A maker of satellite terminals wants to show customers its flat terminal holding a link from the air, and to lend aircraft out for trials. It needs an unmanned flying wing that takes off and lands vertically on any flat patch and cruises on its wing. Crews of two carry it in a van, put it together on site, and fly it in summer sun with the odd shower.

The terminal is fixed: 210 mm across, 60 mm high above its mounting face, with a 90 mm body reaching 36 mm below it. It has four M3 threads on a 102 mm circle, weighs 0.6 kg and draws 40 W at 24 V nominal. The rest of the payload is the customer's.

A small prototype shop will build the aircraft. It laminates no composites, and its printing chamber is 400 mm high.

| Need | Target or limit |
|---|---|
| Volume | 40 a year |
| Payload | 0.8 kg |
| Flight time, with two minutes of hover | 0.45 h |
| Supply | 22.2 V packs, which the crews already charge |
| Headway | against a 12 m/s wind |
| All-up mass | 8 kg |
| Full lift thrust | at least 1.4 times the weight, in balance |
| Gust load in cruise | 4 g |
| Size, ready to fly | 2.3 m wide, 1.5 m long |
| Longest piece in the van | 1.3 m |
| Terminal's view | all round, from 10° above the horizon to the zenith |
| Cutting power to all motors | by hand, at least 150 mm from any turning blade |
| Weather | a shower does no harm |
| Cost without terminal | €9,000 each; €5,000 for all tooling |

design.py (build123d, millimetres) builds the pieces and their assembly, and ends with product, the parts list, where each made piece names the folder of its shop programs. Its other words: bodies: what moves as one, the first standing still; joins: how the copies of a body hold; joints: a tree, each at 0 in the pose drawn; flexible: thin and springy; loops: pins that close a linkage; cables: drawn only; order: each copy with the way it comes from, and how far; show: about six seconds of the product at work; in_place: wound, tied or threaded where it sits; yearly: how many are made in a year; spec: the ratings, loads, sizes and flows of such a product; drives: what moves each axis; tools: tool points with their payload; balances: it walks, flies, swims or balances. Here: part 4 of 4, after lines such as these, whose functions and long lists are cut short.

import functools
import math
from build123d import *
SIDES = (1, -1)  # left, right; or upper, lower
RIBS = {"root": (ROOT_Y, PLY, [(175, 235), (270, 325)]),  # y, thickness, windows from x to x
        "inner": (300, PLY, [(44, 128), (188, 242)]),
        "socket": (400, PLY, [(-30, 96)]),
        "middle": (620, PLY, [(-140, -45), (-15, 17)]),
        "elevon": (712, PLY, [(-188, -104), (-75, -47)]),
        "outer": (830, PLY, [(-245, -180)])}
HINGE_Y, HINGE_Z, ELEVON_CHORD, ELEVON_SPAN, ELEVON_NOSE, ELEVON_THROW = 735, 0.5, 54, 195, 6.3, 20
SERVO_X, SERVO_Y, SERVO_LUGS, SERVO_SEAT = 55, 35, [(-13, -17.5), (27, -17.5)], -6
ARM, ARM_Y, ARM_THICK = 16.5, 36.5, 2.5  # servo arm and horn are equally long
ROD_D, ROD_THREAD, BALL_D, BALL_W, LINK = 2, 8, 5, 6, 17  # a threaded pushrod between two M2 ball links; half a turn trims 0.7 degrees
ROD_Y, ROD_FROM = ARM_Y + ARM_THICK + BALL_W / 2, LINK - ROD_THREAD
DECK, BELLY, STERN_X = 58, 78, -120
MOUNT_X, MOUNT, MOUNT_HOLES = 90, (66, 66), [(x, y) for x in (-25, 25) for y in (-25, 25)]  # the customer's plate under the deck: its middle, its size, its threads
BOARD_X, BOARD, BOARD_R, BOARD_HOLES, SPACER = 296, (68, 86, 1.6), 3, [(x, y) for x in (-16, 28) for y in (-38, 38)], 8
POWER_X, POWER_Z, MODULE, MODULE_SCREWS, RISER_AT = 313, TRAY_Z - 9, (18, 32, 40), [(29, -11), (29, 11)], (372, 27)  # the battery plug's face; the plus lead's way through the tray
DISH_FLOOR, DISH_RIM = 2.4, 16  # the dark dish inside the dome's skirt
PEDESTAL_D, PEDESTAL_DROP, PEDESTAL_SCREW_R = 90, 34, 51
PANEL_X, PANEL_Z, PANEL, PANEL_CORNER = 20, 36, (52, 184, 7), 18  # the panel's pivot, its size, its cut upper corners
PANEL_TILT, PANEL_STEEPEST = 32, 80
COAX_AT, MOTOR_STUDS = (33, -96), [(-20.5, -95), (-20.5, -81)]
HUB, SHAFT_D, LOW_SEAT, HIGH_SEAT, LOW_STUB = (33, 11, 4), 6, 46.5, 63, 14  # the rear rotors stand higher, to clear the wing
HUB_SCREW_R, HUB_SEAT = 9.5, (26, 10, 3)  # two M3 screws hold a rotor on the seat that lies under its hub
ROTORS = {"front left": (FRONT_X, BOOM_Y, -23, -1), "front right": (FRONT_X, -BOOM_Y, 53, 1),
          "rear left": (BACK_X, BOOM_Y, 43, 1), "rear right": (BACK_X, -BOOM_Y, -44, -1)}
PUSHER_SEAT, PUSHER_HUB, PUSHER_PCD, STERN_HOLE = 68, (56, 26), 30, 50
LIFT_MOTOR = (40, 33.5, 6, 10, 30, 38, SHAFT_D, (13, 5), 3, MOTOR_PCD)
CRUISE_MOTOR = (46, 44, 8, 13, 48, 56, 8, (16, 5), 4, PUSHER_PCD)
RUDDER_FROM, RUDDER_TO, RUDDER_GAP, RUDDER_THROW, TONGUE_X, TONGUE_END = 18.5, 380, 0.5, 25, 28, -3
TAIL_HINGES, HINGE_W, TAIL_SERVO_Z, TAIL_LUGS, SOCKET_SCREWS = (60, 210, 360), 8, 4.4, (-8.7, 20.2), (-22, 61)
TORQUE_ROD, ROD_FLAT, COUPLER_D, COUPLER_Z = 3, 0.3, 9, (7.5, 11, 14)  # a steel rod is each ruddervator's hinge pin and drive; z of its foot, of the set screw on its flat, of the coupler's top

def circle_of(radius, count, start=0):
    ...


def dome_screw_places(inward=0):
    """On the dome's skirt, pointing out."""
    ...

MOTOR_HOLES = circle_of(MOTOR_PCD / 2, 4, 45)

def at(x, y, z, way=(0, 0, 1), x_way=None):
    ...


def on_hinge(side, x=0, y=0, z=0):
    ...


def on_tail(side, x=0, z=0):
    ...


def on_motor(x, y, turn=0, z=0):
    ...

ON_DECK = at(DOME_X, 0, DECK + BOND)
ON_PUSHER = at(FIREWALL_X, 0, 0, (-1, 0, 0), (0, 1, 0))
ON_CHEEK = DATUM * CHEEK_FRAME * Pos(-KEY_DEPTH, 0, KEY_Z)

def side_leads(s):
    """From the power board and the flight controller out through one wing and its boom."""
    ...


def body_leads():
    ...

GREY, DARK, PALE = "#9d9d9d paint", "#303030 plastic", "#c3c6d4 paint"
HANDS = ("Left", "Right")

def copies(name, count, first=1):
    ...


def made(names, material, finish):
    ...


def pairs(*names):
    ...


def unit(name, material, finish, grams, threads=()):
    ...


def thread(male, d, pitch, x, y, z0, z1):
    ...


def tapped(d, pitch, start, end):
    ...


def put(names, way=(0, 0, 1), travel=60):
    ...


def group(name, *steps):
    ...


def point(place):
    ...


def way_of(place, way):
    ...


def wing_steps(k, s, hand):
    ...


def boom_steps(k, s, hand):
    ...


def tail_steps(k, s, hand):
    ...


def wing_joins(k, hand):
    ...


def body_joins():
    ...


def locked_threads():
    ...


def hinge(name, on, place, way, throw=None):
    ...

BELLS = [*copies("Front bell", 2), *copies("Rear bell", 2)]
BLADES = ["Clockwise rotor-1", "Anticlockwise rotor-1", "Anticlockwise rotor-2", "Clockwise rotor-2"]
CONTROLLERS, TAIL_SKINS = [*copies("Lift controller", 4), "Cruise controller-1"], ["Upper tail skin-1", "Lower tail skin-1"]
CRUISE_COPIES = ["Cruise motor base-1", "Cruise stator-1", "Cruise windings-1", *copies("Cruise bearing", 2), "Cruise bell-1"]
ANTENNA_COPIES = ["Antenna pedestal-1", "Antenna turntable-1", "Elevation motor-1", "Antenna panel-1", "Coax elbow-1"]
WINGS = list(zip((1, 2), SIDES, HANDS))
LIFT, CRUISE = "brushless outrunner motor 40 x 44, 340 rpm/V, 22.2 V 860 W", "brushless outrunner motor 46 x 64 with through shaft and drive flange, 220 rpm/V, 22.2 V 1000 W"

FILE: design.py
ANTENNA, WING_SERVO, TAIL_SERVO = "flat-panel satellite terminal on geared azimuth and elevation motors, 24 V 40 W", "digital wing servo 30 x 10 x 35, 7.4 V 0.9 Nm", "digital micro servo 23.5 x 8 x 16.8 with 3 mm shaft coupler, 7.4 V 0.5 Nm"
ROOT_SOCKET, BALL_LINK = "mixed D-sub socket 13W6, 40 A contacts, float mounting", "ball link M2, 5 mm ball"
FORWARD, AFT, BELOW = (1, 0, 0), (-1, 0, 0), (0, 0, -1)
spin = lambda turns, pusher=0: {**{f"{name} rotor": hand * 360 * turns for name, (_, _, _, hand) in ROTORS.items()}, "pusher": 360 * pusher}
steer = lambda elevon, rudder: {"left elevon servo": elevon, "right elevon servo": elevon, "left ruddervator": rudder, "right ruddervator": rudder}

product = {
    "name": "VTOL flying-wing drone",
    "yearly": 40,
    "balances": True,
    "pieces": {
        **made(["Upper shell", "Lower shell"], "ABS", GREY),
        **made(pairs("upper skin", "lower skin"), "plywood", GREY),
        **made(["Longeron", "Body rib", "Main bulkhead", "Nose bulkhead", "Firewall", "Stern former", "Battery tray", "Avionics tray", "Receiver shelf",
                "Main spar", "Rear spar", "Socket cap", "Tail core", "Tail top core", *(f"{name.title()} rib" for name in RIBS)], "plywood", "plywood"),
        **made(["Upper tail skin", "Lower tail skin"], "aluminium 5052-H32", GREY),
        **made(["Hatch", "Leg", "Ruddervator", "Tail socket", "Boom sleeve", *pairs("winglet", "elevon", "servo cover", "inner nose", "outer nose")], "PA12", GREY),
        **made(pairs("saddle"), "PA12", "#868686 paint"),
        **made(["Hatch block", "Nose hatch block", "Deck ring", "Customer plate", "Seam strip", "Key holder", "Cradle", "Plug frame", "Sensor bridge", "Lead guide", "Nut bar", "Hinge eye",
                *pairs("boom rib", "lock block", "elevon spar", "servo frame")], "PA12", "#a0a0a0 plastic"),
        **made(["Payload deck"], "PA12", "#2a2c2a paint"),
        **made(["Dome"], "PC", "#8c9c9a clear"),
        **made(["Deck gasket"], "foam", "black foam"),
        **made(["Boom"], "aluminium 6061-T6", "white paint"),
        **made(pairs("tail tube"), "aluminium 6061-T6", GREY),
        **made(["Front motor block", "Rear motor block", "Rear joiner"], "aluminium 6061-T6", "aluminium"),
        **made(["Torque rod"], "stainless steel 304", "stainless steel"),
        "Pushrod": {**made(["Pushrod"], "stainless steel 304", "stainless steel")["Pushrod"],
                    "threads": [{**tapped(ROD_D, 0.4, (x, 0, 0), (x + ROD_THREAD, 0, 0)), "male": True} for x in (ROD_FROM, SERVO_X - LINK)]},
        **made(["Power board"], "FR4", "green"),
        "Main joiner": unit("carbon tube 20 x 18 x 799", "carbon fibre", DARK, 74),
        "Body socket": unit("carbon tube 22 x 20.1 x 360", "carbon fibre", DARK, 35),
        "Wing socket": unit("carbon tube 22 x 20.1 x 223", "carbon fibre", DARK, 22),
        "Lift motor base": unit(LIFT, "aluminium", PALE, 18, (thread(False, 3, 0.5, x, y, 0, LIFT_MOTOR[2]) for x, y in MOTOR_HOLES)),
        "Lift stator": unit(LIFT, "steel", "#5d7a3a paint", 51),
        "Lift windings": unit(LIFT, "copper", "copper", 39),
        "Lift bearing": unit(LIFT, "steel", "steel", 3),
        **{f"{end} bell": unit(LIFT, "steel", PALE, grams, (thread(False, 3, 0.5, s * HUB_SCREW_R, 0, seat, seat - HUB_SEAT[2] - 2) for s in SIDES))
           for end, grams, seat in (("Front", 70, LOW_SEAT), ("Rear", 74, HIGH_SEAT))},
        "Cruise motor base": unit(CRUISE, "aluminium", PALE, 36, (thread(False, 4, 0.7, x, y, 0, CRUISE_MOTOR[2]) for x, y in circle_of(PUSHER_PCD / 2, 4, 45))),
        "Cruise stator": unit(CRUISE, "steel", "#5d7a3a paint", 105),
        "Cruise windings": unit(CRUISE, "copper", "copper", 70),
        "Cruise bearing": unit(CRUISE, "steel", "steel", 4),
        "Cruise bell": unit(CRUISE, "steel", PALE, 144, [thread(True, 8, 1.25, 0, 0, PUSHER_SEAT + PUSHER_HUB[1], PUSHER_SEAT + PUSHER_HUB[1] + 13)]),
        "Anticlockwise rotor": unit("carbon propeller 16.5 x 7, anticlockwise", "carbon fibre", DARK, 32),
        "Clockwise rotor": unit("carbon propeller 16.5 x 7, clockwise", "carbon fibre", DARK, 32),
        "Pusher propeller": unit("carbon pusher propeller 23 x 22", "carbon fibre", DARK, 110),
        "Wing servo": unit(WING_SERVO, "aluminium", DARK, 22),
        "Servo arm": unit(WING_SERVO, "aluminium", DARK, 2),
        "Tail servo": unit(TAIL_SERVO, "aluminium", DARK, 8),
        "Tail servo output": unit(TAIL_SERVO, "steel", "steel", 4, [tapped(3, 0.5, (0, COUPLER_D / 2, COUPLER_Z[1] - TAIL_SERVO_Z), (0, TORQUE_ROD / 2, COUPLER_Z[1] - TAIL_SERVO_Z))]),
        "Link eye": unit(BALL_LINK, "PA6-GF30", DARK, 0.5, [tapped(ROD_D, 0.4, (LINK, 0, 0), (ROD_FROM - 2, 0, 0))]),
        "Link ball": unit(BALL_LINK, "brass", "brass", 0.5),
        "Elevon bush": unit("sintered bronze bush 3 x 5 x 6", "sintered bronze", "bronze", 0.5),
        "Angle sensor": unit("two separate absolute magnetic Hall angle sensors in one package on a board, 12 bit, 5 V", "FR4", "green", 3),
        "Index magnet": unit("diametric encoder magnet 6 x 2.5 in a cap for an 8 mm shaft", "aluminium", "aluminium", 1.5),
        "Fan": unit("fan 40 x 40 x 10, 24 V 1 W", "PBT", DARK, 14),
        "Hatch screw": unit("captive knurled screw M3 x 8 with nylon locking patch", "stainless steel", "stainless steel", 2, [thread(True, 3, 0.5, 0, 0, 0, -8)]),
        "Boom grommet": unit("oval sleeve grommet 30 x 12", "rubber", "black rubber", 0.8),
        "Antenna pedestal": unit(ANTENNA, "aluminium", DARK, 300, (thread(False, 3, 0.5, x, y, DISH_FLOOR, DISH_FLOOR + 4) for x, y in circle_of(PEDESTAL_SCREW_R, 4, 45))),
        "Antenna turntable": unit(ANTENNA, "aluminium", "#2a2c2a paint", 130, [*(thread(False, 3, 0.5, x, y, 9, 7) for x, y in MOTOR_STUDS), thread(False, 5, 0.5, *COAX_AT, 9, 7)]),
        "Elevation motor": unit(ANTENNA, "aluminium", PALE, 45, (thread(True, 3, 0.5, x, y, 9, 6) for x, y in MOTOR_STUDS)),
        "Antenna panel": unit(ANTENNA, "aluminium", "#1e1e1e paint", 120),
        "Coax elbow": unit(ANTENNA, "brass", "brass", 4, [thread(True, 5, 0.5, 0, 0, 0, -3)]),
        "Battery": unit("lithium polymer battery 6S 22.2 V 14 Ah 25C, with balance lead, protection and thermistor", "lithium polymer", "#c0281e plastic", 1800),
        "Battery strap": {**unit("hook-and-loop battery strap 20 x 400", "fabric", "black fabric", 6), "flexible": True},
        "Non-slip pad": unit("self-adhesive silicone pad 70 x 40 x 1", "silicone", "black rubber", 3),
        "Battery plug": unit("QS8-S anti-spark connector, female, 150 A, 250 A peak", "PA6", DARK, 22),
        "Main fuse": unit("MIDI bolt-down fuse 150 A 32 V in a covered holder", "PA6", DARK, 30),
        "Power module": unit("power module with QS8 male pins, 300 A Hall sensor and 5.2 V 3 A supply", "PA6", DARK, 46,
                             (tapped(3, 0.5, (-MODULE[0] / 2, y, -x), (5 - MODULE[0] / 2, y, -x)) for x, y in MODULE_SCREWS)),
        "Arming socket": unit("QS8-S anti-spark connector, female, 150 A, 250 A peak", "PA6", DARK, 22),
        "Arming key": unit("QS8 male arming loop key, 150 A, 250 A peak", "PA6", "#c0281e plastic", 26),
        "Supply socket": unit("XT60 two-pole socket, female, 60 A", "PA6", "#e8b020 plastic", 3.5),
        "Supply plug": unit("XT60 two-pole plug, male, 60 A", "PA6", "#e8b020 plastic", 3.5),
        "Root socket": unit(ROOT_SOCKET, "PBT", "steel", 22),
        "Float bush": unit(ROOT_SOCKET, "stainless steel", "steel", 0.1),
        "Wing plug": unit("mixed D-sub plug 13W6, 40 A contacts", "PBT", "steel", 20),
        "Motor socket": unit("MR60 three-pole socket, 60 A peak", "PA6", "#e8b020 plastic", 4),
        "Motor plug": unit("MR60 three-pole plug, 60 A peak", "PA6", "#e8b020 plastic", 4),
        "Servo socket": unit("three-pole servo socket", "PA6", DARK, 0.4),
        "Servo plug": unit("three-pole servo plug", "PA6", DARK, 0.4),
        "Lift controller": unit("brushless speed controller 6S 60 A", "aluminium", "#27477a paint", 52),
        "Cruise controller": unit("brushless speed controller 6S 80 A, with angle sensor input and propeller parking", "aluminium", "#27477a paint", 72),
        "Flight controller": unit("autopilot module 5 V 3 W, with gyroscopes, accelerometers and barometer", "aluminium", DARK, 42),
        "Positioning receiver": unit("satellite positioning receiver 5 V, CAN, with compass", "ABS", DARK, 32),
        "Telemetry radio": unit("telemetry radio 5 V 1 W", "ABS", "#606468 plastic", 24),
        "Radio receiver": unit("radio control receiver 5 V", "ABS", DARK, 12),
        "Airspeed sensor": unit("differential pressure sensor 5 V, two ports", "ABS", "#606468 plastic", 5),
        "Pitot tube": unit("angled pitot-static tube 6 mm", "aluminium", "aluminium", 7),
        "Damper": unit("self-adhesive silicone damper 9 x 4", "silicone", "#3a7bd5 rubber", 0.3),
        "Board standoff": unit("hexagon standoff M3 x 8, tapped through", "brass", "brass", 1.3, [thread(False, 3, 0.5, 0, 0, 0, SPACER)]),
        "Pusher washer": unit("wide washer DIN 9021 M8", "steel", "zinc steel", 6),
        **{name: {"bought": size} for size, names in {
            "ISO4762 M3x8": ["Motor screw"], "ISO4762 M3x16": ["Clamp screw"], "ISO4762 M3x25": ["Wing screw"], "ISO4762 M4x12": ["Firewall screw", "Leg screw"],
            "ISO4762 M4x20": ["Saddle screw"], "ISO4762 M2x12": ["Link screw"], "ISO7380 M3x10": ["Tail screw"], "ISO7380 M3x6": ["Antenna screw", "Board screw", "Standoff screw", "Module screw"],
            "ISO4026 M3x3": ["Coupler screw"], "ISO4026 M2.5x4": ["Collar screw"], "TAPPING 2.2x13": ["Servo screw"], "TAPPING 2.2x6.5": ["Tail servo screw", "Socket screw", "Root socket screw", "Wing plug screw"],
            "TAPPING 2.2x9.5": ["Sensor screw"], "TAPPING 2.9x16": ["Fan screw"], "FOOT 12x6": ["Foot"],
            "ISO10511 M2": ["Link nut"], "ISO10511 M3": ["Clamp nut"], "ISO7040 M8": ["Pusher nut"], "ISO7089 M4": ["Firewall washer"],
            "INSERT M3x5": ["Hatch insert", "Deck insert", "Customer insert", "Dome insert", "Lock insert", "Tail insert"], "INSERT M4x6": ["Saddle insert"],
            "ISO2338 3x14": ["Elevon pivot"], "ISO2338 4x8": ["Boom pin"]}.items() for name in names},
        **{name: {"bought": size, "finish": "blackened steel"} for name, size in (("Dome screw", "ISO7380 M3x6"), ("Deck screw", "ISO7380 M3x8"), ("Rotor screw", "ISO7380 M3x8"))},
    },
    "bodies": {
        "frame": [],
        **{f"{name} rotor": [BELLS[n], BLADES[n], *copies("Rotor screw", 2, 2 * n + 1)] for n, name in enumerate(ROTORS)},
        "pusher": ["Cruise bell-1", "Index magnet-1", "Pusher propeller-1", "Pusher washer-1", "Pusher nut-1"],
        **{f"{hand.lower()} {name}": members for k, _, hand in WINGS for name, members in (
            ("elevon servo", [f"Servo arm-{k}", *(f"Link {part}-{2 * k}" for part in ("ball", "screw", "nut"))]), ("pushrod", [f"Pushrod-{k}", *copies("Link eye", 2, 2 * k - 1)]),
            ("elevon", [f"{hand} elevon-1", *copies("Elevon bush", 2, 2 * k - 1), *(f"Link {part}-{2 * k - 1}" for part in ("ball", "screw", "nut"))]),
            ("ruddervator", [f"Ruddervator-{k}", f"Tail servo output-{k}", f"Torque rod-{k}", f"Coupler screw-{k}"]))},
        "antenna azimuth": ["Antenna turntable-1", "Elevation motor-1", "Coax elbow-1"],
        "antenna elevation": ["Antenna panel-1"],
    },
    "joins": [*body_joins(), *(join for k, _, hand in WINGS for join in wing_joins(k, hand)), *locked_threads()],
    "joints": [
        *(hinge(f"{name} rotor", "frame", on_motor(x, y, 0, LIFT_MOTOR[3]), (0, 0, 1)) for name, (x, y, _, _) in ROTORS.items()),
        hinge("pusher", "frame", ON_PUSHER * Pos(0, 0, CRUISE_MOTOR[3]), (0, 0, -1)),
        *(joint for _, s, hand in WINGS for joint in (
            hinge(f"{hand.lower()} elevon servo", "frame", on_hinge(s, SERVO_X, SERVO_Y), (0, s, 0), [-ELEVON_THROW, ELEVON_THROW]),
            hinge(f"{hand.lower()} pushrod", f"{hand.lower()} elevon servo", on_hinge(s, SERVO_X, ROD_Y, -ARM), (0, s, 0)),
            hinge(f"{hand.lower()} elevon", "frame", on_hinge(s), (0, s, 0)),
            hinge(f"{hand.lower()} ruddervator", "frame", on_tail(s, 0, TAIL_SERVO_Z), (0, 0, 1), [-RUDDER_THROW, RUDDER_THROW]))),
        hinge("antenna azimuth", "frame", ON_DECK, (0, 0, 1)),
        hinge("antenna elevation", "antenna azimuth", ON_DECK * Pos(PANEL_X, 0, PANEL_Z), (0, 1, 0), [-PANEL_TILT, PANEL_STEEPEST - PANEL_TILT]),
    ],
    "loops": [{"between": [f"{hand.lower()} pushrod", f"{hand.lower()} elevon"], "at": point(on_hinge(s, 0, ROD_Y, -ARM)), "axis": way_of(on_hinge(s), (0, s, 0))} for _, s, hand in WINGS],
    "drives": [
        *({"joint": f"{name} rotor", "by": [f"Lift motor base-{k + 1}", BELLS[k]], "rated": 0.7, "peak": 1.1, "speed": 6400 * 6} for k, name in enumerate(ROTORS)),
        {"joint": "pusher", "by": ["Cruise motor base-1", "Cruise bell-1"], "rated": 1.3, "peak": 1.95, "speed": 3900 * 6},
        *(drive for k, _, hand in WINGS for drive in (
            {"joint": f"{hand.lower()} elevon servo", "by": [f"Wing servo-{k}", f"Servo arm-{k}"], "rated": 0.3, "peak": 0.9, "speed": 400},
            {"joint": f"{hand.lower()} ruddervator", "by": [f"Tail servo-{k}", f"Tail servo output-{k}"], "rated": 0.15, "peak": 0.5, "speed": 400})),
        # The antenna's gears, bearings and slip ring are inside the bought unit and are not drawn
        {"joint": "antenna azimuth", "by": ANTENNA_COPIES[:2], "rated": 0.2, "peak": 0.4, "speed": 90},
        {"joint": "antenna elevation", "by": ANTENNA_COPIES[2:4], "rated": 0.1, "peak": 0.2, "speed": 60},
    ],
    "tools": [{"on": "Payload deck-1", "at": point(ON_DECK), "payload_kg": 0.8},  # the deck's rating: the antenna as drawn is 0.6 kg of it, not a further load
              {"on": "Customer plate-1", "at": point(at(MOUNT_X, 0, DECK)), "payload_kg": 0.2}],  # the plate's rating, for the rest of the 0.8 kg
    "cables": [*body_leads(), *side_leads(1), *side_leads(-1)],
    # Leads are no pieces: they are soldered and laid in before the shells and skins close, and threaded through the booms before the motors go on
    "order": [
        *(group(f"hatch block {k}", {"put": [f"Hatch block-{k}"]}, put(copies("Hatch insert", 2, 2 * k - 1), BELOW, 10)) for k in (1, 2)),
        group("nose hatch block", {"put": ["Nose hatch block-1"]}, put("Hatch insert-5", BELOW, 10)),
        group("cruise controller", {"put": ["Cruise controller-1"]}, put("Motor socket-5", AFT, 10), put("Supply plug-5", (0, 1, 0), 10), put("Servo socket-7", (0, -1, 0), 10)),
        *(group(f"lift controller {n}", {"put": [f"Lift controller-{n}"]}, put(f"Motor socket-{n + 5}", AFT, 10), put(f"Supply plug-{n}", FORWARD, 10)) for n in range(1, 5)),
        group("cruise drive", {"put": ["Firewall-1"]}, put(CRUISE_COPIES, AFT, 20), put(copies("Firewall washer", 4), FORWARD, 10), put(copies("Firewall screw", 4), FORWARD, 20),
              put("Index magnet-1", FORWARD, 10), put("Sensor bridge-1", FORWARD, 20), put("Angle sensor-1", FORWARD, 10), put(copies("Sensor screw", 2), FORWARD, 15)),
        group("avionics", {"put": ["Avionics tray-1"]}, put(copies("Board standoff", 4), travel=10), put(copies("Standoff screw", 4), BELOW, 15), put("Power board-1", travel=20),
              put(copies("Board screw", 4), travel=15), put("Power module-1", BELOW, 20), put(copies("Module screw", 2), travel=15), put([*copies("Damper", 4), *copies("Cradle", 2)], travel=10),
              put(["Flight controller-1", "Telemetry radio-1", "Radio receiver-1", "Airspeed sensor-1", "Main fuse-1"], travel=30), *(put(f"@lift controller {n}", travel=35) for n in range(1, 5)),
              put(copies("Fan", 2), travel=15), put(copies("Fan screw", 4), travel=20), put(copies("Supply socket", 4), FORWARD, 10), put(copies("Motor plug", 4, 6), AFT, 9)),
        *(group(f"{hand} body rib", {"put": [f"Body rib-{k}"]}, put(f"Plug frame-{k}", (0, -s, 0), 15)) for k, s, hand in WINGS),
        group("frame", {"put": ["Longeron-1"]}, put("Battery tray-1", (0, -1, 0), 20), put("@cruise drive", (0, -1, 0), 20), put("Longeron-2", (0, -1, 0), 20),
              put(["Main bulkhead-1", "Nose bulkhead-1", "Receiver shelf-1"], travel=140), put("@cruise controller", BELOW, 80), put(copies("Non-slip pad", 2), BELOW, 80),
              put(["Motor plug-5", "Servo plug-7"], AFT, 10), put("Supply socket-5", FORWARD, 10), *(put(f"@{block}", BELOW, 20) for block in ("hatch block 1", "hatch block 2", "nose hatch block")),
              put("Body socket-1", (0, 1, 0), 370), *(step for k, s, hand in WINGS for step in (put(f"@{hand} body rib", (0, s, 0), 20), put(f"Rear joiner-{k}", (0, s, 0), 140))),
              put("Positioning receiver-1", travel=70), put("@avionics", travel=110)),
        group("key holder", {"put": ["Key holder-1"]}, put("Arming socket-1", way_of(ON_CHEEK, (-1, 0, 0)), 25)),
        group("customer plate", {"put": ["Customer plate-1"]}, put(copies("Customer insert", 4), travel=10)),
        group("upper shell", {"put": ["Deck ring-1"]}, put(copies("Deck insert", 6), travel=10), put("Upper shell-1", travel=70), put("@customer plate", BELOW, 20)),
        group("payload", {"put": ["Payload deck-1"]}, *(put(f"Dome insert-{k + 1}", way_of(place, (0, 0, 1)), 10) for k, place in enumerate(dome_screw_places())),
              put("Deck gasket-1", BELOW, 10), put(ANTENNA_COPIES, travel=60), put(copies("Antenna screw", 4), BELOW, 15)),
        *(step for wing in WINGS for step in (*wing_steps(*wing), *boom_steps(*wing), tail_steps(*wing)[0])),
        group("tail", {"put": [TAIL_SKINS[1]]}, put("Tail top core-1", travel=15), *(step for wing in WINGS for step in tail_steps(*wing)[1]), put(TAIL_SKINS[0], travel=20),
              *(step for wing in WINGS for step in tail_steps(*wing)[2])),
        {"put": ["Lower shell-1"]}, put("@key holder", travel=50), put("Seam strip-1", travel=20), put("@frame", travel=100), put("@upper shell", travel=80), put("Stern former-1", AFT, 70), put("Pitot tube-1", BELOW, 60),
        put("@payload", travel=50), put(copies("Deck screw", 6), travel=15), put("Dome-1", travel=70),
        *(put(f"Dome screw-{k + 1}", way_of(place, (0, 0, 1)), 10) for k, place in enumerate(dome_screw_places())),
        *(step for k, s, _ in WINGS for step in (put([f"Root socket-{k}", *copies("Float bush", 2, 2 * k - 1)], (0, s, 0), 20), put(copies("Root socket screw", 2, 2 * k - 1), (0, s, 0), 12))),
        put("Main joiner-1", (0, 1, 0), 600),
        *(step for k, s, hand in WINGS for step in (put(f"@{hand} wing", (0, s, 0), 240), put(f"Wing screw-{k}", BELOW, 40))),
        *(put(f"@{hand} boom", BELOW, 80) for hand in HANDS), put(copies("Saddle screw", 8), BELOW, 30), put("@tail", AFT, 60), put(copies("Tail screw", 4), BELOW, 15),
        {"put": ["Battery plug-1"], "path": [[-14, 0, 0], [0, 0, -70]]}, put("Battery-1", BELOW, 80), {"put": copies("Battery strap", 2), "in_place": "threaded"},
        put("Hatch-1", BELOW, 30), put(copies("Hatch screw", 5), BELOW, 15),
        put(BLADES, travel=30), put(copies("Rotor screw", 8), travel=15),
        put("Pusher propeller-1", AFT, 50), put("Pusher washer-1", AFT, 20), put("Pusher nut-1", AFT, 20), put("Arming key-1", way_of(ON_CHEEK, (1, 0, 0)), 40),
    ],
    "show": [
        {"move": spin(3), "seconds": 1.5, "steady": True},
        {"move": {**spin(5, 2), "antenna azimuth": 60, "antenna elevation": 40}, "seconds": 1.2, "steady": True},
        {"move": {"pusher": 360 * 4, **steer(ELEVON_THROW, RUDDER_THROW), "antenna azimuth": 150}, "seconds": 1, "steady": True},
        {"move": {"pusher": 360 * 6, **steer(-ELEVON_THROW, -RUDDER_THROW), "antenna azimuth": 260, "antenna elevation": -20}, "seconds": 1.2, "steady": True},
        {"move": {**spin(7, 7), **steer(0, 0), "antenna azimuth": 360, "antenna elevation": 0}, "seconds": 1.2, "steady": True},
    ],
    # the hours are two minutes of hover at 75 A, then cruise at 20 A, to a fifth of the charge.
    "spec": {"grams": 8000, "size": [1325, 2000, None], "volts": 22.2, "run_hours": 0.45,
             "loads": [{"on": f"{end} motor block-{k}", "newtons": 44, "way": [0, 0, 1]} for end in ("Front", "Rear") for k in (1, 2)]},
}
